We rent patch-clamp rigs to university laboratories and repair them in our own workshop.
We need a motorised three-axis micromanipulator that places a glass electrode under the microscope.

1. Quantity: 300 a year.
2. Each axis travels 25 mm at 2.9 mm/s and pushes 20 N both ways against cable and tube drag, with a payload of 0.5 kg at the holder.
3. Commanded steps are 0.25 µm or finer. On reversing, no more than 2 µm is lost. Over any 1 mm of travel the tip wanders no more than 2 µm sideways.
4. It holds its place with the power off. Drift stays under 2 µm an hour in a room steady within 0.5 °C.
5. It runs from our controller: 12 V drives for three two-phase stepper motors, up to 0.5 A a phase, ten microsteps to a full step; 5 V, 0.1 A for sensors; two end-of-travel inputs an axis. The controller's cable ends in a 25-way D-sub plug.
6. It bolts to a raised platform with 1/4-20 holes on a 25.4 mm grid, and can shift at least 12 mm sideways between holes. The platform ends 50 mm in front of the manipulator's centre. The holder may hang below it.
7. The electrode holder has a 6.35 mm rod. It must sit at least 80 mm in front of the centre throughout the travel, at any angle in the upright plane across the front, readable to 10 degrees, with at least 50 mm of coarse adjustment by hand.
8. To change the glass, the holder swings aside by at least 80 degrees and returns within 0.2 mm. It must be possible to set it to swing to either side.
9. Without holder mount, plug and cables it stays within 180 mm front to back, 160 mm across and 170 mm high, anywhere in its travel. Complete mass: at most 2.2 kg.
10. Drips of saline happen and are wiped off.
11. Our workshop changes motors and worn drive parts on the bench. The axes should share spares.

**Design reasoning**

The payload is small, 0.5 kg or 5 N, but it hangs far out in front. What decides the design is fine motion: steps of 0.25 µm, almost nothing lost on reversing, and a tip that doesn't wander.

**Stacking three slides**

Flexures would have no friction, but 25 mm is too much for them. A parallel pair of 100 mm leaves deflected 12.5 mm drops by about 0.6 × 12.5² / 100 = 0.9 mm. Plain dovetail slides stick and then jump at sub-micrometre steps. I take crossed rollers: size 2 rails, 60 mm long, eight rollers to a cage, with the two roller rows 35 mm apart. One slide design, 57 mm wide and 23 mm thick, serves all three axes, so they share spares.

Z goes outermost. There it lifts its own table, the gate and the payload, about 0.86 kg or 8.4 N. Below the others it would also lift their bodies and motors, about 1.1 kg more.

The lowest slide is upside down: its table is screwed to the base and its body moves. A 3 mm cross plate joins that body to the Y body, back to back and at right angles. A bracket on the Y table carries Z upright. With Y fully forward, the rod is 118 mm in front of the centre. On the Y rollers the payload makes 5 N × 119 mm = 0.6 N m. Over the 28 mm between the end rollers that is a couple of 21 N, shared by two cages. Set screws along one table rail preload the rollers, so the table has no play.

**Two micrometres a step, pulled one way**

The controller divides a full step by ten, so I want about 2 µm a full step. A 0.9 degree motor with a 12.7 mm drum on its shaft would give 0.1 mm, so I need a reduction of 50.

A screw of 0.8 mm pitch on the motor shaft would give the same 2 µm, and it would push both ways. But a screw that is bent or out of line pushes the table sideways once a turn, which is the wander the brief limits. A rope can only pull. So a single-start worm turns a 50-tooth wheel, whose hub is a drum for a 0.6 mm stainless rope, and the rope draws the table. One motor turn gives π × 12.7 / 50 = 0.798 mm, a full step 1.995 µm and a microstep 0.2 µm. Travel at 2.9 mm/s takes 218 rpm.

An extension spring pulls the table back. Without it, the 0.035 mm of play in the mesh would show as 0.03 mm at the rope. With it, one tooth flank is always loaded. On X and Y the spring gives 7 to 15 N. On Z the weight helps, so a weaker spring gives 3 to 6 N.

The whole stroke between stops, 27.4 mm, turns the drum by 247 degrees. The rope therefore lies in one ring groove and never climbs on itself, and the feed stays constant.

The motor is a flat hybrid stepper, 39 mm square and 17 mm thick, so it lies on the slide's back. I set it to 0.25 A. I expect 18 N mm at speed and 40% from the worm, so the rope pulls 18 × 50 × 0.4 / 6.35 = 57 N, say 55 N. Less 15 N of spring, or of spring and weight on Z, about 40 N is left. At 0.25 A a stalled motor should pull no more than 110 N, against a rope that breaks at about 310 N. The worm's lead angle is atan(0.3 / 4.2) = 4.1 degrees, so friction above about 0.07 holds the load with the power off.

The worm is hardened stainless steel on a bronze wheel. The wheel runs in two 3 × 7 mm ball bearings in a separate carrier, which is screwed into a pocket in the body. The motor floats 0.25 mm each way in its holes, and the mesh is set by moving it. On X the cross plate leaves room for only 0.2 mm of that on one side.

Two slotted optical switches per slide trip 0.5 mm past the travel. A dowel in a closed slot stops the table 0.7 mm further on.

**Getting at the glass**

In front of the Z table sits a gate with an upright hinge. A thumbscrew with a 60 degree cone enters a hardened bush 0.3 mm off its axis, which draws the leaf onto its plate. The same push takes up the hinge's 0.06 mm of end play. The plate can be turned end for end to put the hinge on the other side. The leaf has a bush at each end of its tongue, so the screw still enters from below.

A hub turns in the leaf behind a dial marked every 5 degrees. With the bar level and the clamp right out, the payload turns the hub with 5 × 82 = 410 N mm. At a friction of 0.15, the side screw must press with 410 / (0.15 × 31) = 88 N, which an M2.5 screw gives easily. A dovetail bar slides through the hub and carries the rod clamp.

**Making 300 a year**

That is 300 of most pieces and 900 of the slide bodies. Casting tools wouldn't pay, and the rail seats would need milling anyway. The structure is milled from 6061-T6 and anodised black. Round parts are turned. Rails, bearings, motors, ropes and springs are bought.

Each motor's leads and its limit-switch lead run in one sleeve to a box behind Z. Inside, keyed plugs meet a junction board behind the 25-way socket. A service loop lets the connector plate come 40 mm off its seat.

**Assembly and repair**

Each slide is built on the bench: limit board, gear carrier, motor, rails, then the table. One table rail floats while the preload is set and is screwed down last. The base plate is bolted to the platform before the stack goes on, because the lowest table covers its bolts.

A motor comes off with four screws once its harness is unplugged, and its worm goes with it. The Y motor hangs only 18 mm above the platform, so for that one the upper two slides are lifted off first, by the cross plate's four corner screws. A worn wheel means lifting the table and setting the preload again.

**Against the brief**

- Travel and speed: met by the geometry, 25 mm and 2.9 mm/s at 218 rpm. The motor's torque at that speed is to be tested.
- Force: about 40 N toward the motor by estimate, to be tested. Missed on the way back, where X and Y have 7 to 15 N and Z has 3 to 6 N plus its weight. This is the price of the single rope. Before release the return springs must be stronger: with Z's weight counted in, more than 20 N throughout the travel, yet at least 20 N below the rope's pull once that is tested, by estimate 55 - 20 = 35 N at most. Their room, the thrust on the motors' bearings, the worm's wear and the slip of the rope's eye have to be worked out again.
- Step: met, 0.2 µm. Reversal and wander: to be tested. The rope stretches or shortens as friction and drag change direction, so what that loses has to be worked out first.
- Holding with the power off: to be tested. The worm needs a friction above 0.07, and the 40% that I expect of it implies about 0.1. Drift: to be tested. Aluminium alone moves the rod 23e-6 × 118 mm × 0.5 = 1.4 µm, so little is left for the rest, and what the motors' own heat adds has to be worked out before release.
- Controller: met for the motors, at half its current, and for the sensors' supply. Straight across 5 V the switches' diodes would burn out, so each has a 270 ohm resistor on the limit board. It draws (5 - 1.2) / 270 = 14 mA, and the six together 84 mA of the 100. The socket takes the controller's plug, and each axis has two switches wired to its two inputs. That they can switch those inputs isn't shown: the inputs' levels and pull-ups must be asked of the buyer.
- Platform: met. Two screws 25.4 mm apart in each row can shift 16 mm. At the rear end of travel the bar and its clamp screw pass 24 mm in front of the platform's edge, and the thumbscrew's knob, which dips 1.4 mm below the platform's top, passes 6 mm in front.
- Rod: met, 93 mm in front at the rear end of travel. The hub makes a full turn and the bar gives 66 mm of adjustment, each by hand once its screw is loosened with a hex key. There is no separate pointer: the angle is read at the jaw's lower corner, at a slant under the bar, so reading it to 10 degrees is to be tested.
- Gate: 90 degrees, to either side, met with the bar clear of the hinge. A bar that reaches past the hinge swings back beside the slides, where it can meet the platform or, with the hinge on that side, the X motor; it must be turned first. That loses its setting, and with it the return within 0.2 mm, so the hinge must go on the side to which the bar rises, as it is drawn. With the hub's axis at its lowest, 48 mm up, the part of the 35.5 mm wide bar that swings back there stays 48 - 18 = 30 mm above the platform and clears the lowest table; whether it also clears the X motor and the sleeves on their side, with Z driven up first, is to be worked out. Its return within 0.2 mm is to be tested.
- Size: met, 161 × 136 × 153 mm at the hard stops. Mass: met, 1.9 kg.
- Saline: met for the anodised and stainless parts, missed for the open motors and for the inside of the slides. The guides and the limit boards have no seals, and only Y has a dust cover, so a drip can run in where it can't be wiped off. In plain steel the guides, the return springs and the small parts would rust, so they are of stainless steel. The limit boards must be lacquered once they are soldered, with the switches' slots and the plug masked. Saline that dries inside a slide still has to be rinsed out on the bench, so the open ends and side gaps of all three slides must be covered too. Before release the motors must be capped against splashes. Where a cap can sit has to be worked out, because the ground lug reaches the foot of the motor's rear dome and the limit-switch lead runs close under the Y motor; what the warmer motors add to the drift is to be tested.
- Repair: met on the bench. The axes share their spares, except the lowest table and Z's return spring. Setting the mesh takes a dial gauge.

One more weakness comes with the rope. A table pushed toward its motor slackens it. Let go from the far end, the spring throws the table back with about 11 N × 25 mm = 0.27 J; on Z, spring and weight make it 13 N × 25 mm = 0.33 J. The rope's slotted eye is clamped with 300 N, so it slips at about 2 × 0.15 × 300 = 90 N. Its 4 mm slot takes up (90 - 13) N × 4 mm = 0.31 J, which is too little for Z: the slot's length has to be settled along with the stronger springs. A stalled motor's 110 N can slip the eye too. The axis must then be homed and the eye reset.

The model that follows still lacks five changes named above: the stronger return springs, the slot to suit them in the rope's eye, the motors' caps, the slides' covers and the limit boards' lacquer.

design.py (build123d, millimetres) builds the pieces and their assembly, and ends with product, the parts list, where each made piece names the folder of its shop programs. Its other words: bodies: what moves as one, the first standing still; joins: how the copies of a body hold; joints: a tree, each at 0 in the pose drawn; after: joints that move first; holds_by: the pair that keeps a setting, or hand, or load; stops: copies that meet at the end of a range; couples: gears, screws, belts and cables; followers: pushed along until they touch; springs: their two ends; cables: drawn only; order: each copy with the way it comes from, and how far; show: about six seconds of the product at work; stands: false if it is held, hung or bolted down; mounted: what a wall, door or bench holds; comes_out: pulls right out; in_place: wound, tied or threaded where it sits; yearly: how many are made in a year; spec: the ratings, loads, sizes and flows of such a product; drives: what moves each axis; tools: tool points with their payload; tolerances: datums, sizes and fits that matter, by piece. Part 1 of 3:

FILE: design.py
"""Motorised three-axis micromanipulator: three crossed-roller slides with worm and capstan drives, a swing gate and a rotary dovetail."""

from functools import cache
from math import acos, atan, cos, degrees, pi, radians, sin, sqrt, tan

from build123d import *

# It is drawn upright, as it works: the base is bolted to a raised stand, and the dovetail bar hangs past it down to z = 0.

UP, DOWN, LEFT, RIGHT, AHEAD, BACK = (0, 0, 1), (0, 0, -1), (0, 1, 0), (0, -1, 0), (1, 0, 0), (-1, 0, 0)
ON_Z = (Align.CENTER, Align.CENTER, Align.MIN)

# Metric threads: pitch, clearance hole, countersunk head.
PITCH = {2: 0.4, 2.5: 0.45, 3: 0.5, 5: 0.8}
CLEAR = {2: 2.4, 2.5: 2.9, 3: 3.4}
SUNK_HEAD = {2: 4.5, 3: 6.7}
SEAT_D, SEAT_DEPTH = 6, 3.2  # counterbore for an M3 cap screw
BUTTON_SEAT = (6.5, 1.8)  # counterbore for an M3 button head
GRID = 31.75
CORNER_R, LEAD_IN = 1.6, 0.3
PRESS, SLIP = 0.02, 0.03  # dowel holes are reamed so much under or over the pin
DOWEL_SLOT = 1.6  # the second dowel of a pair stands in a slot, so much longer than wide
TICK_DEPTH = 0.15

# Base plate
BASE, BASE_T = 70, 9.5
SLOT_ROWS, SLOT_W, SLOT_L, SLOT_Y = 50.8, 7, 26, 14  # for 1/4-20 screws on a 25.4 grid
BOLT_SEAT_W, BOLT_SEAT_DEPTH = 10.5, 6.7  # room for their heads
CORNER_SCREWS = 63.5

# Slide: x runs from the body's tail to the motor, z from the body's back to the table, which is drawn at mid-travel.
TRAVEL = 25
SWITCH_OVERRUN, OVERRUN = 0.5, 1.2  # the limit switches and the hard stops lie so far past each end
STROKE = TRAVEL + 2 * OVERRUN
WIDTH, THICK = 57, 23
BODY_L, FLANGE_T, STEP_Z, STEP_W, RIDGE_Z, RIDGE_W = 109, 7, 8, 36, 14, 23
STEP_Y, STEP_X = 17.5, 81  # as far as the table's rails run, the step is narrower and clears them by 0.4
NOSE_Y, CHEEK_X, NOSE_R = 13.3, (76, 90.5), 4.1  # the ridge widens beside the gears
SCALLOP, SCALLOP_D = (84.2, 17.2), 5.6
TABLE_TAIL, TABLE_L, TABLE_FLOOR = -13, 96.5, 14.6
TABLE_HEAD = TABLE_TAIL + TABLE_L
RAIL_L, RAIL_W, RAIL_H, RAIL_PAIR, RAIL_HOLE, ROLLER_D = 60, 5.6, 6, 12, 2.5, 2  # size 2 crossed-roller guide
RAIL_MID, RAIL_PITCH = 35, 15
RAIL_TAIL = RAIL_MID - RAIL_L / 2
RAIL_X = [RAIL_MID + RAIL_PITCH * (i - 1.5) for i in range(4)]
RAIL_BACK = RIDGE_W / 2 + RAIL_PAIR
RAIL_Z = STEP_Z + RAIL_H / 2
END_SCREW_Y, END_THREAD = 2.7, 5  # the heads of the end screws keep the cages in
CAGE_L, CAGE_T, CAGE_H, ROLLERS, ROLLER_PITCH = 33, 0.4, 5.2, 8, 4
PRELOAD_GAP, PRELOAD_END = 1.5, 69  # four set screws, with thread lock, preload one rail
FLOAT_HOLE, FLOAT_SEAT_D = 4, 6.5  # that rail floats 0.5 each way on its screws, which are tightened last
SHIP_X, SHIP_Y, SHIP_D = (72, 83.5), 26, 3.8  # holes for the shipping screws
CROSS_X, CROSS_Y = (3, 66), 24.5
MOUNT_X, MOUNT_Y, DOWEL_X, DOWEL_Y, DOWEL_D = (12, 24, 34.5, 48), 21, 29.25, 24.5, 4
TABLE_ROWS = [TABLE_TAIL + 30 + k * GRID / 2 for k in (-1, 0, 1)] + [TABLE_HEAD - 12]
COVER_SCREW_X, COVER_SCREW_Y = TABLE_HEAD - 3, 25.8
FOOT_T = 5  # flanges of the lowest table
FLAG_THREAD, ANCHOR_THREAD, SHIP_THREAD, COVER_THREAD = 4.5, 3.5, 5, 5.5  # depths of the table's blind threads
SCALE_X, TICK_SHORT, TICK_LONG, MIDDLE_MARK = 66, 3, 4.5, (3.5, 6.5)
STOP_X, STOP_Y, STOP_D, STOP_L, STOP_Z, STOP_SLOT_W, STOP_SLOT_Z = 9.5, 0.5, 4, 12, 5, 4.4, 17.6

# Return spring, hooked on two pins that it draws into slots at the body's tail and the table's head.
# It pulls X and Y with 7 to 15 N; on Z, where the weight helps it, with 3 to 6.
SPRING_Y, CHANNEL_W, CHANNEL_Z, GROOVE_Z, RELIEF_Z, RELIEF_X = -7.5, 6, 8.5, 17.3, 18.8, 47
SPRING_D, SPRING_WIRE, Z_SPRING_WIRE = 4.6, 0.6, 0.5
HOOK_PIN_D, HOOK_PIN_L, HOOK_SLOT_DEPTH, HOOK_CUTTER = 1.5, 12, 1.6, 10
HOOK_PIN_X, HOOK_PIN_Y, HOOK_PIN_Z = HOOK_SLOT_DEPTH - HOOK_PIN_D / 2, -11.3, 11.3
HEAD_PIN_X, HEAD_PIN_Y, HEAD_PIN_Z = TABLE_HEAD - HOOK_PIN_X, -15.2, 16.3

# Motor: NEMA 16, face at z = 0
MOTOR_X, MOTOR, MOTOR_SCREWS, MOTOR_CORNER = 88.5, 39, 31, 1.8
MOTOR_PLATE, MOTOR_STACK, MOTOR_T, CAP_D, CAP_Z = 3.8, 13.2, 14, 35.4, 16.6
WINDOW_D, WINDOW_W, WINDOW_Z = 37.8, 21, 14.9  # the coil formers show in three windows of the cap
LEAD_NOTCH, LEAD_WINDOW = 11, 7  # in the cap's plate and in its dome
PILOT_D, PILOT_H, PILOT_DEPTH = 22, 1.5, 1.7
PILOT_PLAY, MOTOR_HOLE = 0.5, 3.5  # the motor floats 0.25 each way, and the mesh is set with it
SHAFT_D, SHAFT_BORE, SHAFT_END, ROTOR_D = 5, 3, 3, 22
LUG_T, LUG_L, LUG_ANGLES, WASHER_T = 0.4, 8, (220, 50, 50), 0.5

# Worm and capstan: 0.798 mm a motor turn, 2 micrometres a full step
# The worm is hardened and polished, and its pilot is ground true to the thread. The wheel is throated to it and lapped; the pair runs in MoS2 gear grease.
MODULE, TEETH, PRESSURE = 0.3, 50, 14.5  # two teeth share the load, each on a line 2 long: 210 MPa at the rope's standing 15 N, 320 at its rated 35
BACKLASH = 0.035  # as set; the return spring keeps one flank loaded, so no motion is lost
WORM_D, WORM_TIP, WORM_START, WORM_COLLAR, WORM_NECK_D = 4.8, 13.6, 5.8, 3.8, 3.3
CENTRE_HOLE_D = 1.4
WORM_SHANK_D, WORM_SHANK_L, WORM_KNURL_D, WORM_KNURL_L = SHAFT_BORE - 0.01, 8, SHAFT_BORE + 0.04, 2.4  # a pilot centres it and a knurl drives it
WORM_PD = WORM_D - 2 * MODULE
WORM_ROOT = WORM_PD - 2.5 * MODULE
LEAD = pi * MODULE
LEAD_ANGLE = degrees(atan(MODULE / WORM_PD))
WORM_GAP = LEAD / 2 - 2.5 * MODULE * tan(radians(PRESSURE))  # width of the groove's root
WHEEL_PD = MODULE * TEETH / cos(radians(LEAD_ANGLE))
WHEEL_D, WHEEL_W, THROAT_R, CENTRES = 16.2, 2.6, WORM_PD / 2 - MODULE, (WHEEL_PD + WORM_PD) / 2  # throat
AXLE_X, AXLE_Z, AXLE_D, AXLE_L, AXLE_BORE = MOTOR_X - CENTRES, 9.8, 3, 16, 3.03  # the wheel is bonded on its shaft, which carries no torque
DRUM_D, DRUM_END, COLLAR_D, COLLAR_W = 14, 8.8, 4.2, 0.4
# The rope lies in one ring groove beside its screw, in line with its anchor. It wraps 242 degrees at most, and would meet itself at 320.
CABLE_D, CAPSTAN_D, CABLE_Y, GROOVE_W = 0.6, 12.7, 7.6, 0.8
CLAMP_Y, CLAMP_FLAT, CLAMP_FLAT_W = 4.2, 5.4, 4.4  # a flat right across the drum seats the rope's eye, whose barrel butts on a step in the groove
CLAMP_ANGLE = -72  # of the flat at the tail end of the travel, where the rope leaves the drum 5 degrees from the barrel
EYE_BORE, EYE_D, EYE_T, BARREL_D, BARREL_L = 2.1, 4, 0.7, 1.5, 2.8  # an eye is swaged on each end of the rope
FEED = pi * CAPSTAN_D / 360  # mm of travel for a degree of the capstan
CABLE_Z = AXLE_Z + CAPSTAN_D / 2
# A table that is pulled toward its motor and let go snatches the rope with up to 0.3 J. The slotted eye at the table takes that up:
# its screw is set, with thread lock, to 300 N on a conical washer, so that the eye holds the drive's 55 N and slips at 80 to 100.
ANCHOR_X, ANCHOR_SLIP, ANCHOR_BAY = TABLE_TAIL + 7, 4, (12.4, 6.4)
ANCHOR_WASHER = (2.2, 5, 0.4, 0.5)  # DIN 6796: bore, outside, thickness and fitted height
CABLE_WAY_W, CABLE_WAY_Z = 3.2, 17.2
# A finger on the carrier and a ledge in the body stand half a rope's width off the drum, and keep a slack rope in its groove.
KEEPER_R, KEEPER_Y = (DRUM_D + CABLE_D) / 2, 6.7

# Gear carrier: rope and worm both press it on the floor and the tail wall of its pocket
BEARING_D, BEARING_W, BEARING_FLANGE, BOND = 7, 3, (8.1, 0.8), 0.02  # F683 beside the wheel, 683 beside the drum
BEARING_Y = (-WHEEL_W / 2 - COLLAR_W - BEARING_W, DRUM_END + COLLAR_W)
FORK_PLAY, POCKET_PLAY = 0.5, 0.2  # the plain bearing is pushed home over the fork's play, and bonded under a preload of 3 N
NEAR_ARM = (BEARING_Y[0], BEARING_Y[0] + BEARING_W - BEARING_FLANGE[1])
FAR_ARM = (BEARING_Y[1] + FORK_PLAY, BEARING_Y[1] + FORK_PLAY + BEARING_W)
CARRIER_X, CARRIER_BAR, CARRIER_Z, CARRIER_TOP, CARRIER_LUG, CARRIER_EAR = 68.3, 2, 5.3, 14.2, 10.2, 4.4
LOCK, LOCK_LUG_D, LOCK_BAY_D = (MOTOR_X, 10.7), 6, 7.6
WORM_BAY_D, SIGHT_HOLE, SIGHT_HOLE_D = 8, (MOTOR_X + 4.6, 4), 9.6

# Limit board and flag
PCB_T = 1.6
LIMIT_X, LIMIT_Y, LIMIT_Z, LIMIT_NECK = (16, 67), (-3, 9.5), 6.5, (59.8, 1)
FLAG_X, FLAG_L, FLAG_T, FLAG_FOOT, FLAG_TIP = 38.3, 10, 0.5, 6.4, 10
SENSOR_X = [FLAG_X + s * ((TRAVEL + FLAG_L) / 2 + SWITCH_OVERRUN) for s in (-1, 1)]
SENSOR_SIZE, SENSOR_GAP = (4, 5.5, 4), 3
RESISTOR_SIZE, RESISTOR_Y = (2, 1.25, 0.5), 6.5  # one in series with each switch's diode, which then draws 14 mA
FLAG_SCREWS = [(FLAG_X + s * 2.7, 3.8) for s in (-1, 1)]
LIMIT_SCREWS = [(FLAG_X + s * 11, 5.5) for s in (-1, 1)]
LIMIT_SOCKET, ZH_PITCH, ZH_W, ZH_H = (64.4, 5.2), 1.5, 3.5, 6  # JST ZH with its plug

# The stack, and how far each table stands from mid-travel toward its motor
X_OFF, Y_OFF, Z_OFF = -2, 6, -12.5
CROSS_T, CROSS_L, CROSS_NOTCH = 3, 68.6, (12, 6.6)  # the notch passes the sensor lead
X_TAIL = -BASE / 2 - TABLE_TAIL - X_OFF
Y_TAIL, Y_MID, Y_BACK = -28, X_TAIL + sum(CROSS_X) / 2, BASE_T + THICK + CROSS_T
Y_TOP = Y_BACK + THICK
LIP_T, LIP_H = 2, 6
Z_BACK, Z_TAIL = Y_TAIL + Y_OFF + TABLE_TAIL - LIP_T, Y_BACK + STEP_Z
COVER_L, COVER_T, COVER_LAP, COVER_W, COVER_LIP = 19.5, 0.8, 6.5, 61, 4.2  # both edges are turned down

# Bracket and connector box: x from the back of the upright slide, z from the top of the Y table
BOX_L, BOX_H, BOX_WALL, BOX_R, LID_T, LID_PROUD = 51, 24, 2.5, 1, 3.5, 0.5
UPRIGHT_T, SOLE_T, SOLE_W = 7, 5, WIDTH - 2 * BOX_WALL - 0.2
BOX_END = BOX_L - LID_T
SOLE_SCREWS = [(x - TABLE_TAIL + LIP_T, s * GRID / 2, SOLE_T) for x in TABLE_ROWS[:2] for s in (-1, 1)]
UPRIGHT_SCREWS = [(UPRIGHT_T, s * MOUNT_Y, x + Z_TAIL - Y_TOP) for x in MOUNT_X[1:3] for s in (-1, 1)]
UPRIGHT_DOWELS = [(0, s * DOWEL_Y, DOWEL_X + Z_TAIL - Y_TOP) for s in (-1, 1)]
LID_SCREW_Y, LID_SCREW_Z = 22.5, 2.6
BOX_SCREW_X, BOX_THREAD, LID_THREAD = (24, 38), 4.5, 5.3
SLEEVE_D, SLEEVE_HOLE, GROMMET_D, GROMMET_LIP = 6.5, 8.5, 10.5, 1  # grommets
PORT_X, PORT_Z = (12.3, 22.9), 13  # the ports are notches that the upright closes, so a harness goes in with its plugs on
SIDE_PORTS, ROOF_PORT = [(x, WIDTH / 2, PORT_Z) for x in PORT_X], (PORT_X[0], 0, BOX_H)
TIE_W, TIE_T, TIE_HEAD = 2.5, 1, (4, 3.5)  # a cable tie behind each grommet takes the pull off the plug
PORTS = ((SIDE_PORTS[1], RIGHT), (SIDE_PORTS[0], RIGHT), (ROOF_PORT, DOWN))  # of the X, Y and Z sleeves, with their way in
# DB-25, shell size 3 of IEC 60807-3 and MIL-DTL-24308: its rear shell passes the standard's D-shaped cut-out
DSUB_Z, DSUB_JACKS, DSUB_FLANGE, DSUB_BODY, DSUB_CUT, DSUB_ANGLE = 15.3, 47.04, (53, 12.5, 0.8), (41.3, 10.7, 6), (42.5, 11.4), 80
DSUB_NOSE, DSUB_PITCH, DSUB_ROWS, JACK_H = (38.4, 7.9, 6), 2.77, 2.84, 5.6
JUNCTION_W, JUNCTION_Y, HARNESS_Y, HARNESS_PITCH = 49, (-9.8, 5.5), -6.4, 15.5

# Gate: x along the hinge, z out from the Z table, origin on the rotary axis
GATE_L, GATE_W, GATE_SHIFT, PLATE_T, GATE_T, GATE_OPEN = 60, 53.5, 4.5, 4.5, 11.7, 90
KNUCKLE_R, KNUCKLE_GAP, SHIM_T, HINGE_D, HINGE_L, HINGE_PLAY = 4, 20, 0.3, 4, 40, 0.04
HINGE_BORE, HINGE_SCREW = HINGE_D + 0.02, (5, 5)  # the pin slides in by hand, under a set screw with thread lock
HINGE_Y, KNUCKLE_TOP = KNUCKLE_R - GATE_W / 2, PLATE_T + KNUCKLE_R
GATE_PLAY, LEAF_GAP, LEAF_PAD = 0.06, 0.15, 12  # shims set the end play; the leaf seats only on a pad along its latch edge
KNUCKLE_HALF = KNUCKLE_GAP / 2 - SHIM_T - GATE_PLAY / 2
HINGE_DEPTH, HINGE_THREAD = HINGE_SCREW[1] + HINGE_L + 0.7, 6.2
LATCH_Y, LATCH_AXIS, NOTCH_W, NOTCH_Y, EAR_CHAMFER = 19.6, (23.3, 6.1), 17, 17.6, 0.6  # the leaf's tongue enters a notch between two ears
EAR_L, TONGUE_HALF, TONGUE_Z = (GATE_L - NOTCH_W) / 2, NOTCH_W / 2 - 0.4, PLATE_T - KNUCKLE_R
LATCH_DRAW, LATCH_THREAD, LATCH_CLEAR, LATCH_ANGLE = 0.3, 7, 3.2, 60  # the bush lies off the screw's axis; the cone catches a leaf that is 1.2 ajar
BUSH_D, BUSH_L, BUSH_HOLE, BUSH_MOUTH, BUSH_BORE = 3.9, 4, 4, 3.4, 1.2  # a hardened seat for each hand, bonded in
GATE_ROWS, GATE_COLUMNS = (-12.7, 0, 12.7), (-GRID / 4, GRID / 4)
THUMB_D, THUMB_L, THUMB_THREAD, THUMB_TURNS = 3, 39.4, 10, 6
THUMB_TIP, THUMB_START, THUMB_PEG, KNOB_BORE = (0.4, 2.3), 2.4, (2.06, 3), (2, 3.1)  # the screw is hardened and tempered; its knurled peg is pressed into the knob
LATCH_TAPER = 2 * tan(radians(LATCH_ANGLE / 2))
THUMB_CONE = (THUMB_TIP[1] - THUMB_TIP[0]) / LATCH_TAPER
KNOB_D, KNOB_T, KNOB_EDGE = 7.2, 4, 0.4
LOCK_Z = GATE_T - 2.5

# Rotary mount, dovetail bar and rod clamp: x along the bar
BAR_ANGLE = -22
DIAL_D, DIAL_T, DIAL_EDGE, DIAL_SCREW_R, DIAL_TICKS, DIAL_TICK_R = 50, 3.5, 0.8, 21, 72, (14.5, 16.5, 18)
HUB_D, HUB_FLANGE_D, HUB_FLANGE_T, HUB_GROOVE_D, HUB_GROOVE_W, HUB_PLAY = 26, 32, 5, 30.5, 3, 0.1  # flange and groove
HUB_Z, DIAL_BORE, DIAL_THREAD, JAW_THREAD = GATE_T - HUB_FLANGE_T, HUB_D + 0.2, 5.3, 6
WAVE_D, WAVE_T, WAVES, WAVE_SEAT, HUB_RELIEF = (26.6, 31.6), 0.4, 4, (32.4, 1), 0.3  # a wave washer under the dial seats the flange's rim with 100 N
DOVE_Z, DOVE_W, DOVE_H, DOVE_ANGLE, DOVE_STEP = 22.7, 16, 2.3, 60, (18.2, 0.5)
DOVE_RUN = DOVE_H / tan(radians(DOVE_ANGLE))
HUB_TOP, HUB_FLAT = DOVE_Z + DOVE_H - 0.2, 9.5
JAW_L, JAW_Y, JAW_Z, JAW_HEEL, JAW_GAP, JAW_BEVEL, JAW_SCREW_Z = 19.5, 12.7, GATE_T + DIAL_T + 0.3, 1.5, 0.3, 1.4, 19.5
BAR_L, BAR_W, BAR_T, BAR_TAIL, BAR_PITCH, BAR_HOLES, BAR_SEAT = 101.6, 35.5, 5.5, -60, 12.7, 8, (6.5, 3.2)
BAR_X = [BAR_TAIL + BAR_PITCH * (i + 0.5) for i in range(BAR_HOLES)]
BAR_REACH = [HUB_D / 2 + 2.9 - BAR_X[-1], HUB_D / 2 - BAR_TAIL]  # from the clamp screw's head on the hub to where the bar leaves
CLAMP_L, CLAMP_W, CLAMP_T, CLAMP_LIP, CLAMP_NOTCH = 16, 18.2, 12.3, 9.8, (7, 7.5)
ROD_Y, ROD_Z, ROD_R, ROD_SCREW_Y = -3.4, 8.5, 2, 0.9
ROD_D = 6.35  # a quarter-inch rod lies between the groove's flank and its wall; the round root only clears it
CLAMP_SPRING_D, CLAMP_SPRING_L, CLAMP_SPRING_SEAT = 4.4, 6, 5
KEY_X, KEY_W, KEY_L, KEY_DEPTH = -4.8, 3, 10, 1.6  # a DIN 6885 key beside the screw keeps the clamp square on the bar
# The jaw is stowed with its wall outward. Turned over, the wall slides on the clamp's side and the jaw holds rods of 5.5 to 7.
ROD_JAW_T, ROD_JAW_H, ROD_JAW_WALL, ROD_JAW_GROOVE = 2.9, 12.3, 1.6, (6.3, 2, 0.5)
NUT_D, NUT_T, NUT_EDGE, NUT_NECK_D, NUT_NECK_L = 12, 3.6, 0.5, 6.7, 10


def spots(xs, ys, z):
    return [(x, y, z) for x in xs for y in ys]


def both(size):
    return (-size, size)


def at(point, way):
    """The place at a point whose z axis points the given way."""
    return Plane(origin=point, z_dir=way).location


def drill(points, d, depth, way=DOWN):
    with Locations(*[at(p, way) for p in points]):
        Cylinder(d / 2, depth, align=ON_Z, mode=Mode.SUBTRACT)


def lead_in(points, d, way=DOWN):
    with Locations(*[at(p, way) for p in points]):
        Cone(d / 2 + LEAD_IN, d / 2, LEAD_IN, align=ON_Z, mode=Mode.SUBTRACT)


def seat(points, d, depth, way=DOWN):
    """Reamed or bored holes with a lead-in."""
    drill(points, d, depth, way)
    lead_in(points, d, way)


def tap(points, d, depth, way=DOWN):
    """Blind threads, drilled two pitches deeper than they are tapped."""
    drill(points, d, depth, way)
    drill(points, d - PITCH[d], depth + 2 * PITCH[d], way)


def countersink(points, d, depth, way=DOWN):
    drill(points, CLEAR[d], depth, way)
    with Locations(*[at(p, way) for p in points]):
        Cone(SUNK_HEAD[d] / 2 + 0.05, 0.05, SUNK_HEAD[d] / 2, align=ON_Z, mode=Mode.SUBTRACT)


def slot(a, b, width, depth, way=DOWN):
    """A round-ended slot whose ends have their centres at a and b."""
    a, b = Vector(a), Vector(b)
    with BuildSketch(Plane(origin=(a + b) / 2, x_dir=b - a, z_dir=way)) as plan:
        SlotCenterToCenter((b - a).length, width)
    extrude(plan.sketch, depth, dir=way, mode=Mode.SUBTRACT)


def dowel_seats(pair, depth, way):
    """A reamed hole for the first dowel of a pair, and for the second a slot that points at it."""
    first, second = map(Vector, pair)
    along = (second - first).normalized() * DOWEL_SLOT / 2
    seat([first], DOWEL_D + SLIP, depth, way)
    slot(second - along, second + along, DOWEL_D + SLIP, depth, way)


def key_seat(x, y, z, way):
    slot(*[(x + KEY_X, y + s, z) for s in both((KEY_L - KEY_W) / 2 + 0.1)], KEY_W + SLIP, KEY_DEPTH, way)


def block(xs, ys, zs, r=0, mode=Mode.ADD):
    """A block between the given limits; r rounds its upright edges."""
    with BuildSketch(Plane.XY.offset(min(zs))) as plan:
        with Locations((sum(xs) / 2, sum(ys) / 2)):
            size = abs(xs[1] - xs[0]), abs(ys[1] - ys[0])
            RectangleRounded(*size, r) if r else Rectangle(*size)
    extrude(plan.sketch, abs(zs[1] - zs[0]), mode=mode)


def pocket(xs, ys, zs, r=0):
    block(xs, ys, zs, r, Mode.SUBTRACT)


def prism(section, xs, mode=Mode.ADD):
    """A section of (y, z) points, drawn out along x."""
    with BuildSketch(Plane.YZ.offset(xs[0])) as outline:
        Polygon(*section, align=None)
    extrude(outline.sketch, xs[1] - xs[0], dir=AHEAD, mode=mode)


def rod(y, z, r, xs, mode=Mode.ADD):
    with Locations(at((xs[0], y, z), AHEAD)):
        Cylinder(r, xs[1] - xs[0], align=ON_Z, mode=mode)


def turned(profile, mode=Mode.ADD):
    """A profile of (diameter, z) points, turned about z."""
    with BuildSketch(Plane.XZ) as half:
        Polygon(*[(d / 2, z) for d, z in profile], align=None)
    revolve(half.sketch, Axis.Z, mode=mode)


def round_roof(part, r):
    """Rounds the two highest edges that run along x."""
    fillet(part.edges().filter_by(Axis.X).group_by(Axis.Z)[-1], r)


def d_shape(width, height):
    """A D-sub outline of this overall size, its long side toward +y."""
    r = height / 3.2
    with BuildSketch() as shape:
        Trapezoid(width + 2 * r * (1 / tan(radians(DSUB_ANGLE / 2)) - 1), height, DSUB_ANGLE, rotation=180)
        fillet(shape.vertices(), r)
    return shape.sketch


def pin_slot(x, y, z):
    """The slot for a spring pin that starts at y; x is the middle of the slitting cutter."""
    with BuildSketch(Plane.XY.offset(z - HOOK_PIN_D / 2)) as cut:
        with Locations((x, y + HOOK_PIN_L / 2)):
            SlotCenterToCenter(HOOK_PIN_L, HOOK_CUTTER, rotation=90)
    extrude(cut.sketch, HOOK_PIN_D, mode=Mode.SUBTRACT)


def engrave(ticks, normal):
    """V-grooves from point to point in the face that looks along normal."""
    cuts = []
    for a, b in ticks:
        run = Vector(b) - Vector(a)
        with BuildSketch(Plane(origin=a, x_dir=normal, z_dir=run)) as vee:
            Polygon((-TICK_DEPTH, 0), (TICK_DEPTH, -2 * TICK_DEPTH), (TICK_DEPTH, 2 * TICK_DEPTH), align=None)
        cuts.append(extrude(vee.sketch, run.length, dir=run.normalized(), mode=Mode.PRIVATE))
    add(cuts, mode=Mode.SUBTRACT)


# Hole patterns and marks that the pieces share
CORNER_HOLES = spots(both(CORNER_SCREWS / 2), both(CORNER_SCREWS / 2), BASE_T)
BASE_BOLTS = spots([0], both(GRID / 2), BASE_T)
BASE_TAPS = spots(both(GRID / 2), both(GRID / 2), BASE_T)
BODY_RAIL_HOLES = spots(RAIL_X, both(RIDGE_W / 2 + RAIL_HOLE), 0)
MOTOR_HOLES = spots([MOTOR_X + s for s in both(MOTOR_SCREWS / 2)], both(MOTOR_SCREWS / 2), 0)
BODY_TAPS = spots(CROSS_X, both(CROSS_Y), 0) + spots(MOUNT_X, both(MOUNT_Y), 0)
BODY_DOWELS = spots([DOWEL_X], both(DOWEL_Y), 0)
SHIP_HOLES = spots(SHIP_X, both(SHIP_Y), 0)
FIXED_RAIL_HOLES, FLOAT_RAIL_HOLES = (spots(RAIL_X, [y], THICK) for y in both(RAIL_BACK - RAIL_HOLE))
TABLE_TAPS = spots(TABLE_ROWS, both(GRID / 2), THICK) + spots([TABLE_ROWS[1] + x for x in GATE_ROWS[::2]], GATE_COLUMNS, THICK)
COVER_HOLES = spots([COVER_SCREW_X], both(COVER_SCREW_Y), THICK)
SHIP_TAPS = spots(SHIP_X[:1], both(SHIP_Y), STEP_Z)
PRELOAD_HOLES = spots(RAIL_X, [WIDTH / 2], RAIL_Z)
FLAG_HOLES = [(*p, TABLE_FLOOR) for p in FLAG_SCREWS]
ANCHOR_HOLES = [(ANCHOR_X, CABLE_Y, CABLE_WAY_Z)]
FOOT_HOLES = [(TABLE_TAIL + BASE / 2 + x, y, THICK) for x, y, _ in CORNER_HOLES]
SCALE = [((x, -WIDTH / 2, STEP_Z), (x, -WIDTH / 2, STEP_Z + (TICK_SHORT if i % TRAVEL else TICK_LONG))) for i in range(TRAVEL + 1) for x in [SCALE_X - TRAVEL / 2 + i]]
SCALE += [tuple((SCALE_X, -WIDTH / 2, STEP_Z + z) for z in MIDDLE_MARK)]
INDEX = [((SCALE_X, -WIDTH / 2, FLANGE_T), (SCALE_X, -WIDTH / 2, 0))]
CROSS_CORNERS = spots(both(CROSS_Y), both((CROSS_X[1] - CROSS_X[0]) / 2), CROSS_T)
CROSS_SUNK = spots([Y_TAIL + x for x in MOUNT_X[::3]], both(MOUNT_Y), 0)
CROSS_DOWELS = [spots([Y_TAIL + DOWEL_X], both(DOWEL_Y), 0), spots(both(DOWEL_Y), [X_TAIL + DOWEL_X - Y_MID], 0)]
BOX_SCREWS = {s: spots(BOX_SCREW_X, [s * WIDTH / 2], SOLE_T / 2) for s in (-1, 1)}
LID_SCREWS = spots([BOX_L], both(LID_SCREW_Y), LID_SCREW_Z)
JACK_HOLES = spots([BOX_L], both(DSUB_JACKS / 2), DSUB_Z)
DIAL_SCREWS = spots(both(DIAL_SCREW_R), [0], GATE_T + DIAL_T)
DIAL_MARKS = [[(r * cos(a), r * sin(a), GATE_T + DIAL_T) for r in (DIAL_TICK_R[0], DIAL_TICK_R[1 if i % 3 else 2])] for i in range(DIAL_TICKS) for a in [2 * pi * i / DIAL_TICKS]]
GATE_HOLES, GATE_SCREWS = (spots(rows, [GATE_SHIFT + y for y in GATE_COLUMNS], PLATE_T) for rows in (GATE_ROWS, GATE_ROWS[::2]))
LATCH_HOLES = {s: (s * TONGUE_HALF, LATCH_AXIS[0], LATCH_AXIS[1] + LATCH_DRAW) for s in (-1, 1)}


# ---------------------------------------------------------------- made pieces

def make_base_plate():
    with BuildPart() as plate:
        Box(BASE, BASE, BASE_T, align=ON_Z)
        with BuildSketch():
            with GridLocations(SLOT_ROWS, 2 * SLOT_Y, 2, 2):
                SlotOverall(SLOT_L, SLOT_W, rotation=90)
        extrude(amount=BASE_T, mode=Mode.SUBTRACT)
        with BuildSketch(Plane.XY.offset(BASE_T)):
            with GridLocations(SLOT_ROWS, 0, 2, 1):
                SlotCenterToCenter(2 * SLOT_Y + SLOT_L - SLOT_W, BOLT_SEAT_W, rotation=90)
        extrude(amount=-BOLT_SEAT_DEPTH, mode=Mode.SUBTRACT)
        drill(BASE_BOLTS, SLOT_W, BASE_T)
        drill(BASE_BOLTS, BOLT_SEAT_W, BOLT_SEAT_DEPTH)
        drill(CORNER_HOLES + BASE_TAPS, 3, BASE_T)
    return plate.part


def make_slide_body():
    with BuildPart() as body:
        block((0, BODY_L), both(WIDTH / 2), (0, FLANGE_T))
        block((0, STEP_X), both(STEP_Y), (FLANGE_T, STEP_Z))
        block((STEP_X, BODY_L), both(STEP_W / 2), (FLANGE_T, STEP_Z))
        with BuildSketch(Plane.XY.offset(STEP_Z)) as ridge:
            Polygon((0, -RIDGE_W / 2), (BODY_L, -RIDGE_W / 2), (BODY_L, NOSE_Y), (CHEEK_X[1], NOSE_Y), (CHEEK_X[1], STEP_Y),
                    (CHEEK_X[0], STEP_Y), (CHEEK_X[0], RIDGE_W / 2), (0, RIDGE_W / 2), align=None)
            fillet(ridge.vertices().sort_by_distance((CHEEK_X[1], NOSE_Y))[0], NOSE_R)
        extrude(amount=RIDGE_Z - STEP_Z)
        drill([(*SCALLOP, RIDGE_Z)], SCALLOP_D, RIDGE_Z - STEP_Z)
        # channel for the return spring, and the slot in which its pin lies
        rod(SPRING_Y, CHANNEL_Z + CHANNEL_W / 2, CHANNEL_W / 2, (0, BODY_L), Mode.SUBTRACT)
        pocket((0, BODY_L), [SPRING_Y + s for s in both(CHANNEL_W / 2)], (CHANNEL_Z + CHANNEL_W / 2, RIDGE_Z))
        pin_slot(HOOK_SLOT_DEPTH - HOOK_CUTTER / 2, HOOK_PIN_Y, HOOK_PIN_Z)
        # pocket for the gear carrier, open to the motor under the wheel and the worm, with the keeper's ledge under the drum
        floor = (CARRIER_Z, RIDGE_Z)
        pocket((CARRIER_X, AXLE_X + CARRIER_EAR + 0.8), (NEAR_ARM[0] - POCKET_PLAY, RIDGE_W / 2), floor, CORNER_R)
        pocket((CARRIER_X, LOCK[0] + 2), (0, FAR_ARM[1] + POCKET_PLAY), floor, CORNER_R)
        drill([(*LOCK, RIDGE_Z)], LOCK_BAY_D, RIDGE_Z - CARRIER_Z)
        well = (CARRIER_X + CARRIER_BAR, AXLE_X + WHEEL_D / 2 - 1)
        pocket(well, (NEAR_ARM[1], FAR_ARM[0]), (AXLE_Z - KEEPER_R, RIDGE_Z), CORNER_R)
        pocket(well, (NEAR_ARM[1], KEEPER_Y), (0, RIDGE_Z), CORNER_R)
        drill([(MOTOR_X, 0, 0)], WORM_BAY_D, RIDGE_Z, UP)
        drill([(*SIGHT_HOLE, 0)], SIGHT_HOLE_D, RIDGE_Z, UP)
        seat([(MOTOR_X, 0, 0)], PILOT_D + PILOT_PLAY, PILOT_DEPTH, UP)
        drill([(*LOCK, 0)], 3, CARRIER_Z, UP)
        # bed of the limit board and window for its plug
        pocket((LIMIT_X[0] - 0.3, LIMIT_NECK[0] + 0.8), (LIMIT_Y[0] - 0.3, LIMIT_Y[1] + 0.3), (LIMIT_Z, RIDGE_Z), CORNER_R)
        pocket((FLAG_X, LIMIT_X[1] + 0.3), (LIMIT_NECK[1] - 0.8, LIMIT_Y[1] + 0.3), (LIMIT_Z, RIDGE_Z), CORNER_R)
        pocket([LIMIT_SOCKET[0] + s for s in both(2.5)], [LIMIT_SOCKET[1] + s for s in both(4.5)], (0, LIMIT_Z), CORNER_R)
        drill([(*p, 0) for p in LIMIT_SCREWS], 2, LIMIT_Z, UP)
        seat([(STOP_X, STOP_Y, RIDGE_Z)], STOP_D - PRESS, RIDGE_Z)
        drill(BODY_RAIL_HOLES, CLEAR[3], STEP_Z, UP)
        drill(BODY_RAIL_HOLES, SEAT_D, SEAT_DEPTH, UP)
        drill(MOTOR_HOLES + BODY_TAPS, 3, STEP_Z, UP)
        seat(BODY_DOWELS, DOWEL_D - PRESS, FLANGE_T, UP)
        drill(SHIP_HOLES, SHIP_D, FLANGE_T, UP)
        engrave(INDEX, RIGHT)
    return body.part


@cache
def table_blank():
    """What all three tables have in common."""
    ends = (TABLE_TAIL, TABLE_HEAD)
    with BuildPart() as table:
        block(ends, both(WIDTH / 2), (STEP_Z, THICK))
        pocket(ends, both(RAIL_BACK), (STEP_Z, RIDGE_Z))
        pocket((TABLE_TAIL - 5, PRELOAD_END), (0, RAIL_BACK + PRELOAD_GAP), (STEP_Z, RIDGE_Z), 3.2)
        pocket(ends, both(STEP_W / 2), (STEP_Z, TABLE_FLOOR))
        # grooves for the spring, the wheel and the cable
        rod(SPRING_Y, GROOVE_Z - CHANNEL_W / 2, CHANNEL_W / 2, (TABLE_TAIL, RELIEF_X + CHANNEL_W), Mode.SUBTRACT)
        pocket((RELIEF_X, TABLE_HEAD + 5), [SPRING_Y + s for s in both(CHANNEL_W / 2)], (TABLE_FLOOR, RELIEF_Z), CORNER_R)
        pin_slot(TABLE_HEAD - HOOK_SLOT_DEPTH + HOOK_CUTTER / 2, HEAD_PIN_Y, HEAD_PIN_Z)
        pocket((AXLE_X - WHEEL_D / 2 - STROKE / 2, TABLE_HEAD + 5), (-WHEEL_W / 2 - 0.7, DRUM_END + 0.7), (TABLE_FLOOR, RELIEF_Z), CORNER_R)
        pocket((ANCHOR_X, AXLE_X), [CABLE_Y + s for s in both(CABLE_WAY_W / 2)], (TABLE_FLOOR, CABLE_WAY_Z), CABLE_WAY_W / 2 - 0.05)
        pocket([ANCHOR_X + s for s in both(ANCHOR_BAY[0] / 2)], [CABLE_Y + s for s in both(ANCHOR_BAY[1] / 2)], (TABLE_FLOOR, CABLE_WAY_Z), CORNER_R)
        # slot whose ends are the hard stops
        pocket([STOP_X + s for s in both((STROKE + STOP_D) / 2)], [STOP_Y + s for s in both(STOP_SLOT_W / 2)], (TABLE_FLOOR, STOP_SLOT_Z), CORNER_R)
        drill(FIXED_RAIL_HOLES, CLEAR[3], THICK - RIDGE_Z)
        drill(FIXED_RAIL_HOLES, SEAT_D, SEAT_DEPTH)
        drill(FLOAT_RAIL_HOLES, FLOAT_HOLE, THICK - RIDGE_Z)
        drill(FLOAT_RAIL_HOLES, FLOAT_SEAT_D, SEAT_DEPTH)
        drill(PRELOAD_HOLES, 2.5, WIDTH / 2 - RAIL_BACK - PRELOAD_GAP, RIGHT)
        tap(FLAG_HOLES, 2, FLAG_THREAD, UP)
        tap(ANCHOR_HOLES, 2, ANCHOR_THREAD, UP)
        tap(SHIP_TAPS, 2.5, SHIP_THREAD, UP)
        engrave(SCALE, RIGHT)
    return table.part


def make_slide_table():
    with BuildPart() as table:
        add(table_blank())
        drill(TABLE_TAPS, 3, THICK - TABLE_FLOOR)
        tap(COVER_HOLES, 2.5, COVER_THREAD)
    return table.part


def make_base_table():
    with BuildPart() as table:
        add(table_blank())
        for side in (-1, 1):
            block((TABLE_TAIL, TABLE_HEAD), (side * WIDTH / 2, side * BASE / 2), (THICK - FOOT_T, THICK))
            pocket((TABLE_TAIL + BASE, TABLE_HEAD + BASE), (side * WIDTH / 2, side * BASE), (THICK - FOOT_T, THICK), 3.2)
        drill(FOOT_HOLES, CLEAR[3], FOOT_T)
    return table.part


def make_gear_carrier():
    nose, bar, finger = AXLE_X + CARRIER_EAR, CARRIER_X + CARRIER_BAR, AXLE_X + KEEPER_R
    with BuildPart() as carrier:
        with BuildSketch(Plane.XY.offset(CARRIER_Z)) as yoke:
            Polygon((CARRIER_X, NEAR_ARM[0]), (nose, NEAR_ARM[0]), (nose, NEAR_ARM[1]), (bar, NEAR_ARM[1]), (bar, FAR_ARM[0]), (nose, FAR_ARM[0]),
                    (nose, FAR_ARM[1]), (CARRIER_X, FAR_ARM[1]), align=None)
            fillet([v for v in yoke.vertices() if v.X < bar + 0.1], CORNER_R)
        extrude(amount=CARRIER_TOP - CARRIER_Z)
        # the lug for its screw, with the finger that keeps the rope
        with BuildSketch(Plane.XY.offset(CARRIER_Z)) as lug:
            Polygon((nose, FAR_ARM[0]), (finger, FAR_ARM[0]), (finger, KEEPER_Y), (LOCK[0], KEEPER_Y), (LOCK[0], FAR_ARM[1]), (nose, FAR_ARM[1]), align=None)
            fillet(lug.vertices().sort_by_distance((finger, FAR_ARM[0]))[0], CORNER_R)
            with Locations(LOCK):
                Circle(LOCK_LUG_D / 2)
        extrude(amount=CARRIER_LUG - CARRIER_Z)
        seat([(AXLE_X, FAR_ARM[1], AXLE_Z)], BEARING_D + BOND, FAR_ARM[1] - NEAR_ARM[0], RIGHT)
        lead_in([(AXLE_X, NEAR_ARM[1], AXLE_Z)], BEARING_D + BOND, RIGHT)
        drill([(*LOCK, CARRIER_LUG)], CLEAR[3], CARRIER_LUG)
    return carrier.part


def make_worm():
    flank = 2.25 * MODULE + 0.1
    wide = WORM_GAP / 2 + flank * tan(radians(PRESSURE))
    tail, knurl = SHAFT_END - WORM_SHANK_L, SHAFT_END - WORM_KNURL_L
    with BuildPart() as worm:
        turned([(0, tail), (WORM_SHANK_D - 2 * LEAD_IN, tail), (WORM_SHANK_D, tail + 2 * LEAD_IN), (WORM_SHANK_D, knurl), (WORM_KNURL_D, knurl + LEAD_IN),
                (WORM_KNURL_D, SHAFT_END), (WORM_D, SHAFT_END), (WORM_D, WORM_COLLAR), (WORM_NECK_D, WORM_COLLAR), (WORM_NECK_D, WORM_START), (WORM_D, WORM_START), (WORM_D, WORM_TIP),
                (CENTRE_HOLE_D, WORM_TIP), (0, WORM_TIP - CENTRE_HOLE_D / 2 / tan(radians(30)))])
        with BuildLine() as path:
            Helix(LEAD, LEAD, WORM_ROOT / 2)
        with BuildSketch(Plane.XZ, mode=Mode.PRIVATE) as groove:
            Polygon((WORM_ROOT / 2, -WORM_GAP / 2), (WORM_ROOT / 2 + flank, -wide), (WORM_ROOT / 2 + flank, wide), (WORM_ROOT / 2, WORM_GAP / 2), align=None)
        turn = sweep(groove.sketch, path.line, is_frenet=True, mode=Mode.PRIVATE)
        for k in range(-6, 5):
            with Locations((0, 0, AXLE_Z + (k + 0.5) * LEAD)):
                add(turn, mode=Mode.SUBTRACT)
    return worm.part


def throat_rise(z):
    """How far the worm's pitch circle falls back from the wheel, at z from the middle of the face."""
    return WORM_PD / 2 - sqrt(WORM_PD ** 2 / 4 - z ** 2)


def tooth_gap(z):
    """The section at z of the gap that the worm enters: involute flanks, shifted outward by the throat's rise and turned by the worm's lead."""
    pitch, pressure, rise = WHEEL_PD / 2, radians(PRESSURE), throat_rise(z)
    involute = lambda a: tan(a) - a
    half = lambda r: (LEAD / 2 + BACKLASH - 2 * rise * tan(pressure)) / WHEEL_PD - involute(pressure) + involute(acos(min(1, pitch * cos(pressure) / r)))
    turn = lambda r: MODULE * atan(z / (CENTRES - r)) / WHEEL_PD - pi / TEETH
    root, tip = CENTRES - sqrt((WORM_D / 2 + MODULE / 4) ** 2 - z ** 2), pitch + rise + 1.5 * MODULE
    flanks = [[Vector(r, 0).rotate(Axis.Z, degrees(turn(r) + side * half(r))) for r in (root, pitch + rise, tip)] for side in (-1, 1)]
    with BuildSketch(Plane.XY.offset(z), mode=Mode.PRIVATE) as gap:
        with BuildLine():
            for flank in flanks:
                ThreePointArc(*flank)
            for end in (0, -1):
                Line(flanks[0][end], flanks[1][end])
        make_face()
    return gap.sketch


def make_worm_wheel():
    half, first, last = WHEEL_W / 2, -WHEEL_W / 2 - COLLAR_W, DRUM_END + COLLAR_W
    with BuildPart() as wheel:
        turned([(0, first), (COLLAR_D, first), (COLLAR_D, -half), (WHEEL_D, -half), (WHEEL_D, half), (DRUM_D, half), (DRUM_D, DRUM_END - LEAD_IN), (DRUM_D - 2 * LEAD_IN, DRUM_END),
                (COLLAR_D, DRUM_END), (COLLAR_D, last), (0, last)])
        # the throat, and the rope's groove
        Torus(CENTRES, THROAT_R, mode=Mode.SUBTRACT)
        turned([(d, CABLE_Y + side * GROOVE_W / 2) for d, side in ((CAPSTAN_D - CABLE_D, -1), (WHEEL_D, -1), (WHEEL_D, 1), (CAPSTAN_D - CABLE_D, 1))], Mode.SUBTRACT)
        gap = loft([tooth_gap(k * half / 2) for k in range(-2, 3)], mode=Mode.PRIVATE)
        with PolarLocations(0, TEETH):
            add(gap, mode=Mode.SUBTRACT)
        seat([(0, 0, last)], AXLE_BORE, last - first)
        # seat of the rope's eye and of its barrel
        pocket((CLAMP_FLAT, DRUM_D), both(DRUM_D), [CLAMP_Y + s for s in both(CLAMP_FLAT_W / 2)])
        pocket((CLAMP_FLAT, DRUM_D), (-BARREL_L / 2, DRUM_D), (CLAMP_Y, last))
        drill([(CLAMP_FLAT, 0, CLAMP_Y)], 2, CLAMP_FLAT, BACK)
    return wheel.part


LIMIT_OUTLINE = [(LIMIT_X[0], LIMIT_Y[0]), (LIMIT_NECK[0], LIMIT_Y[0]), LIMIT_NECK, (LIMIT_X[1], LIMIT_NECK[1]), (LIMIT_X[1], LIMIT_Y[1]), (LIMIT_X[0], LIMIT_Y[1])]
PCB_R, PCB_HOLE = 1.4, 2.2


def make_limit_board():
    with BuildPart() as board:
        with BuildSketch() as outline:
            Polygon(*LIMIT_OUTLINE, align=None)
            fillet(outline.vertices(), PCB_R)
            with Locations(*LIMIT_SCREWS):
                Circle(PCB_HOLE / 2, mode=Mode.SUBTRACT)
        extrude(amount=PCB_T)
    return board.part


def make_limit_flag():
    with BuildPart() as flag:
        with BuildSketch(Plane.YZ.offset(FLAG_X - FLAG_L / 2)) as angle:
            Polygon((FLAG_FOOT, TABLE_FLOOR), (-FLAG_T / 2, TABLE_FLOOR), (-FLAG_T / 2, FLAG_TIP), (FLAG_T / 2, FLAG_TIP),
                    (FLAG_T / 2, TABLE_FLOOR - FLAG_T), (FLAG_FOOT, TABLE_FLOOR - FLAG_T), align=None)
            fillet(angle.vertices().sort_by_distance((-FLAG_T / 2, TABLE_FLOOR))[0], 2 * FLAG_T)
            fillet(angle.vertices().sort_by_distance((FLAG_T / 2, TABLE_FLOOR - FLAG_T))[0], FLAG_T)
        extrude(amount=FLAG_L)
        drill(FLAG_HOLES, CLEAR[2], FLAG_T)
    return flag.part


def make_cross_plate():
    with BuildPart() as plate:
        Box(WIDTH, CROSS_L, CROSS_T, align=ON_Z)
        pocket([LIMIT_SOCKET[1] + s for s in both(CROSS_NOTCH[0] / 2)], (CROSS_L / 2 - CROSS_NOTCH[1], CROSS_L), (0, CROSS_T), 3.2)
        drill(CROSS_CORNERS, CLEAR[3], CROSS_T)
        drill(CROSS_SUNK, CLEAR[3], CROSS_T, UP)
        drill(CROSS_SUNK, *BUTTON_SEAT, UP)
        for pair in CROSS_DOWELS:
            dowel_seats(pair, CROSS_T, UP)
            lead_in([(*pair[0][:2], CROSS_T)], DOWEL_D + SLIP)
    return plate.part


def make_dust_cover():
    with BuildPart() as cover:
        ends, top = (TABLE_HEAD - COVER_LAP, TABLE_HEAD - COVER_LAP + COVER_L), THICK + COVER_T
        block(ends, both(COVER_W / 2), (top - COVER_LIP, top))
        round_roof(cover, 2 * COVER_T)
        pocket(ends, both(COVER_W / 2 - COVER_T), (top - COVER_LIP, THICK))
        fillet(cover.edges().filter_by(Axis.X).filter_by_position(Axis.Z, THICK - 0.1, THICK + 0.1), COVER_T)
        drill(COVER_HOLES, CLEAR[2.5], COVER_T, UP)
    return cover.part

def make_z_bracket():
    with BuildPart() as bracket:
        block((0, UPRIGHT_T), both(WIDTH / 2), (0, BOX_H))
        round_roof(bracket, BOX_R)
        block((0, LIP_T), both(WIDTH / 2), (-LIP_H, 0))
        block((UPRIGHT_T, BOX_END), both(SOLE_W / 2), (0, SOLE_T))
        countersink(SOLE_SCREWS, 3, SOLE_T)
        drill(UPRIGHT_SCREWS, CLEAR[3], UPRIGHT_T, BACK)
        drill(UPRIGHT_SCREWS, SEAT_D, SEAT_DEPTH, BACK)
        dowel_seats(UPRIGHT_DOWELS, UPRIGHT_T, AHEAD)
        for side, points in BOX_SCREWS.items():
            tap([(x, side * SOLE_W / 2, z) for x, _, z in points], 2, BOX_THREAD, (0, -side, 0))
        tap([(BOX_END, y, z) for _, y, z in LID_SCREWS], 2.5, LID_THREAD, BACK)
    return bracket.part


def make_connector_box():
    with BuildPart() as box:
        block((UPRIGHT_T, BOX_END), both(WIDTH / 2), (0, BOX_H))
        round_roof(box, BOX_R)
        pocket((UPRIGHT_T, BOX_END), both(WIDTH / 2 - BOX_WALL), (0, BOX_H - BOX_WALL))
        for side, points in BOX_SCREWS.items():
            countersink(points, 2, BOX_WALL, (0, -side, 0))
        for port, inward in PORTS[::2]:
            slot((0, *port[1:]), port, SLEEVE_HOLE, BOX_WALL, inward)
    return box.part


def make_connector_plate():
    with BuildPart() as plate:
        block((BOX_END, BOX_L), both(WIDTH / 2), (0, BOX_H + LID_PROUD))
        round_roof(plate, BOX_R)
        with BuildSketch(Plane.YZ.offset(BOX_END)):
            with Locations((0, DSUB_Z)):
                add(d_shape(*DSUB_CUT))
        extrude(amount=LID_T, mode=Mode.SUBTRACT)
        drill(JACK_HOLES, 3, LID_T, BACK)
        drill(LID_SCREWS, CLEAR[2.5], LID_T, BACK)
    return plate.part


def make_junction_board():
    with BuildPart() as board:
        block(both(JUNCTION_W / 2), JUNCTION_Y, (0, PCB_T), PCB_R)
    return board.part


def make_gate_plate():
    edge = -GATE_W / 2
    with BuildPart() as plate:
        block(both(GATE_L / 2), both(GATE_W / 2), (0, PLATE_T))
        rod(HINGE_Y, PLATE_T, KNUCKLE_R, both(GATE_L / 2))
        pocket(both(KNUCKLE_GAP / 2), (edge - 5, HINGE_Y + KNUCKLE_R + 0.8), (0, KNUCKLE_TOP), CORNER_R)
        pocket(both(NOTCH_W / 2), (NOTCH_Y, GATE_W), (0, PLATE_T), CORNER_R)
        for side in (-1, 1):
            with BuildSketch(Plane.XY.offset(PLATE_T)) as ear:
                with Locations((side * (NOTCH_W / 2 + EAR_L / 2), (LATCH_Y + GATE_W / 2) / 2)):
                    Rectangle(EAR_L, GATE_W / 2 - LATCH_Y)
                chamfer(ear.vertices().sort_by_distance((0, 0))[0], EAR_CHAMFER)
            extrude(amount=KNUCKLE_R)
            drill([(side * GATE_L / 2, *LATCH_AXIS)], THUMB_D, EAR_L, (-side, 0, 0))
            drill([(side * GATE_L / 2, *LATCH_AXIS)], LATCH_CLEAR, EAR_L - LATCH_THREAD, (-side, 0, 0))
        drill([(GATE_L / 2, HINGE_Y, PLATE_T)], HINGE_BORE, HINGE_DEPTH, BACK)
        tap([(GATE_L / 2, HINGE_Y, PLATE_T)], HINGE_SCREW[0], HINGE_THREAD, BACK)
        countersink(GATE_HOLES, 3, PLATE_T)
    return plate.part


def make_gate_leaf():
    edge, under = -GATE_W / 2, KNUCKLE_TOP + LEAF_GAP
    with BuildPart() as leaf:
        block(both(GATE_L / 2), both(GATE_W / 2), (PLATE_T, GATE_T))
        # the middle knuckle is round all the way, to clear the table
        rod(HINGE_Y, PLATE_T, KNUCKLE_R, both(KNUCKLE_HALF))
        pocket(both(GATE_L), (HINGE_Y + KNUCKLE_R + 0.5, GATE_W / 2 - LEAF_PAD), (PLATE_T, PLATE_T + LEAF_GAP))
        for side in (-1, 1):
            pocket((side * KNUCKLE_HALF, side * GATE_L), (edge - 5, HINGE_Y + KNUCKLE_R + 0.5), (PLATE_T, under), 1.1)
            pocket((side * TONGUE_HALF, side * GATE_L), (LATCH_Y - 0.5, GATE_W), (PLATE_T, under), 1.1)
        block(both(TONGUE_HALF), (LATCH_Y - 0.5, GATE_W / 2), (TONGUE_Z, PLATE_T))
        seat([(KNUCKLE_HALF, HINGE_Y, PLATE_T)], HINGE_D + HINGE_PLAY, 2 * KNUCKLE_HALF, BACK)
        for side, hole in LATCH_HOLES.items():
            drill([hole], BUSH_HOLE, BUSH_L, (-side, 0, 0))
        seat([(0, 0, GATE_T)], HUB_FLANGE_D + HUB_PLAY, HUB_FLANGE_T)
        drill([(0, 0, HUB_Z)], HUB_D, HUB_RELIEF)
        drill([(0, edge, LOCK_Z)], 2.5, GATE_W / 2 - HUB_GROOVE_D / 2, LEFT)
        tap([(x, y, GATE_T) for x, y, _ in DIAL_SCREWS], 2, DIAL_THREAD)
    return leaf.part


def make_latch_bush():
    """Its mouth is at z = 0."""
    with BuildPart() as bush:
        turned([(BUSH_MOUTH, 0), (BUSH_D, 0), (BUSH_D, BUSH_L - LEAD_IN), (BUSH_D - 2 * LEAD_IN, BUSH_L), (BUSH_BORE, BUSH_L), (BUSH_BORE, (BUSH_MOUTH - BUSH_BORE) / LATCH_TAPER)])
    return bush.part


def make_gate_screw():
    """Its tip is at z = 0; the cone bears along one side of the leaf's offset bush and draws the leaf onto the plate."""
    peg_d, peg_l = THUMB_PEG
    with BuildPart() as screw:
        turned([(0, 0), (THUMB_TIP[0], 0), (THUMB_TIP[1], THUMB_CONE), (THUMB_TIP[1], THUMB_START), (THUMB_D, THUMB_START + (THUMB_D - THUMB_TIP[1]) / 2), (THUMB_D, THUMB_L),
                (peg_d, THUMB_L), (peg_d, THUMB_L + peg_l - LEAD_IN), (peg_d - LEAD_IN, THUMB_L + peg_l), (0, THUMB_L + peg_l)])
    return screw.part


def make_gate_knob():
    with BuildPart() as knob:
        Cylinder(KNOB_D / 2, KNOB_T, align=ON_Z)
        chamfer(knob.edges().filter_by(GeomType.CIRCLE), KNOB_EDGE)
        seat([(0, 0, 0)], *KNOB_BORE, UP)
    return knob.part


def make_dial():
    face = GATE_T + DIAL_T
    with BuildPart() as dial:
        turned([(DIAL_BORE, GATE_T), (DIAL_D, GATE_T), (DIAL_D, face - DIAL_EDGE), (DIAL_D - 2 * DIAL_EDGE, face), (DIAL_BORE, face)])
        drill([(0, 0, GATE_T)], *WAVE_SEAT, UP)
        countersink(DIAL_SCREWS, 2, DIAL_T)
        engrave(DIAL_MARKS, UP)
    return dial.part


def make_rotary_hub():
    low, high = LOCK_Z - HUB_GROOVE_W / 2, LOCK_Z + HUB_GROOVE_W / 2
    with BuildPart() as hub:
        turned([(0, HUB_Z), (HUB_FLANGE_D - 2 * LEAD_IN, HUB_Z), (HUB_FLANGE_D, HUB_Z + LEAD_IN), (HUB_FLANGE_D, low), (HUB_GROOVE_D, low), (HUB_GROOVE_D, high), (HUB_FLANGE_D, high),
                (HUB_FLANGE_D, GATE_T), (HUB_D, GATE_T), (HUB_D, HUB_TOP), (0, HUB_TOP)])
        prism([(-HUB_D, DOVE_Z), (DOVE_W / 2, DOVE_Z), (DOVE_W / 2 - DOVE_RUN, DOVE_Z + DOVE_H), (-HUB_D, DOVE_Z + DOVE_H)], both(HUB_D), Mode.SUBTRACT)
        pocket(both(HUB_D), (-HUB_D, -HUB_FLAT), (JAW_Z - 0.1, HUB_TOP))
        tap([(0, -HUB_FLAT, JAW_SCREW_Z)], 3, JAW_THREAD, LEFT)
    return hub.part


def make_dovetail_jaw():
    """It stands on its heel, clear of the hub, so that the screw presses its lip on the dovetail."""
    ledge, run = DOVE_Z + 0.2, tan(radians(90 - DOVE_ANGLE))
    flank = lambda z: (-DOVE_W / 2 + (z - DOVE_Z) * run, z)
    with BuildPart() as jaw:
        prism([(-JAW_Y, JAW_Z), (-HUB_FLAT, JAW_Z), (-HUB_FLAT, JAW_Z + JAW_HEEL), (-HUB_FLAT - JAW_GAP, JAW_Z + JAW_HEEL), (-HUB_FLAT - JAW_GAP, ledge),
               flank(ledge), flank(HUB_TOP), (-JAW_Y + JAW_BEVEL, HUB_TOP), (-JAW_Y, HUB_TOP - JAW_BEVEL)], both(JAW_L / 2))
        drill([(0, -JAW_Y, JAW_SCREW_Z)], CLEAR[3], JAW_Y, LEFT)
    return jaw.part


def dovetail(xs):
    prism([(-DOVE_W / 2, 0), (DOVE_W / 2, 0), (DOVE_W / 2 - DOVE_RUN, DOVE_H), (DOVE_RUN - DOVE_W / 2, DOVE_H)], xs)
    block(xs, both(DOVE_STEP[0] / 2), (DOVE_H, DOVE_H + DOVE_STEP[1]))


def make_dovetail_bar():
    ends = (BAR_TAIL, BAR_TAIL + BAR_L)
    with BuildPart() as bar:
        dovetail(ends)
        block(ends, both(BAR_W / 2), (DOVE_H + DOVE_STEP[1], BAR_T))
        drill(spots(BAR_X, [0], 0), CLEAR[3], BAR_T, UP)
        drill(spots(BAR_X[:-1], [0], 0), *BAR_SEAT, UP)
        key_seat(BAR_X[-1], 0, BAR_T, DOWN)
    return bar.part


ROD_FLANK = (ROD_Y - ROD_R * sin(radians(45)), ROD_Z - ROD_R * cos(radians(45)))  # where the groove's 45 degree flank starts
ROD_AXIS = (ROD_Y + ROD_R - ROD_D / 2, ROD_Z + (ROD_D / 2 - ROD_R) / tan(radians(45 / 2)))


def make_rod_clamp():
    ends, (y, z) = both(CLAMP_L / 2), ROD_FLANK
    with BuildPart() as clamp:
        dovetail(ends)
        block(ends, both(CLAMP_W / 2), (DOVE_H + DOVE_STEP[1], CLAMP_T))
        rod(ROD_Y, ROD_Z, ROD_R, ends, Mode.SUBTRACT)
        prism([(y, z), (ROD_Y + ROD_R, ROD_Z), (ROD_Y + ROD_R, CLAMP_T), (-CLAMP_W, CLAMP_T), (-CLAMP_W, CLAMP_LIP), (y - CLAMP_LIP + z, CLAMP_LIP)], ends, Mode.SUBTRACT)
        pocket(both(CLAMP_NOTCH[0] / 2), (-CLAMP_W, ROD_Y), (CLAMP_NOTCH[1], CLAMP_T))
        drill([(0, ROD_SCREW_Y, CLAMP_T)], CLAMP_SPRING_SEAT, CLAMP_SPRING_L)
        drill([(0, ROD_SCREW_Y, CLAMP_T)], 3, CLAMP_T)
        key_seat(0, ROD_SCREW_Y, 0, UP)
    return clamp.part
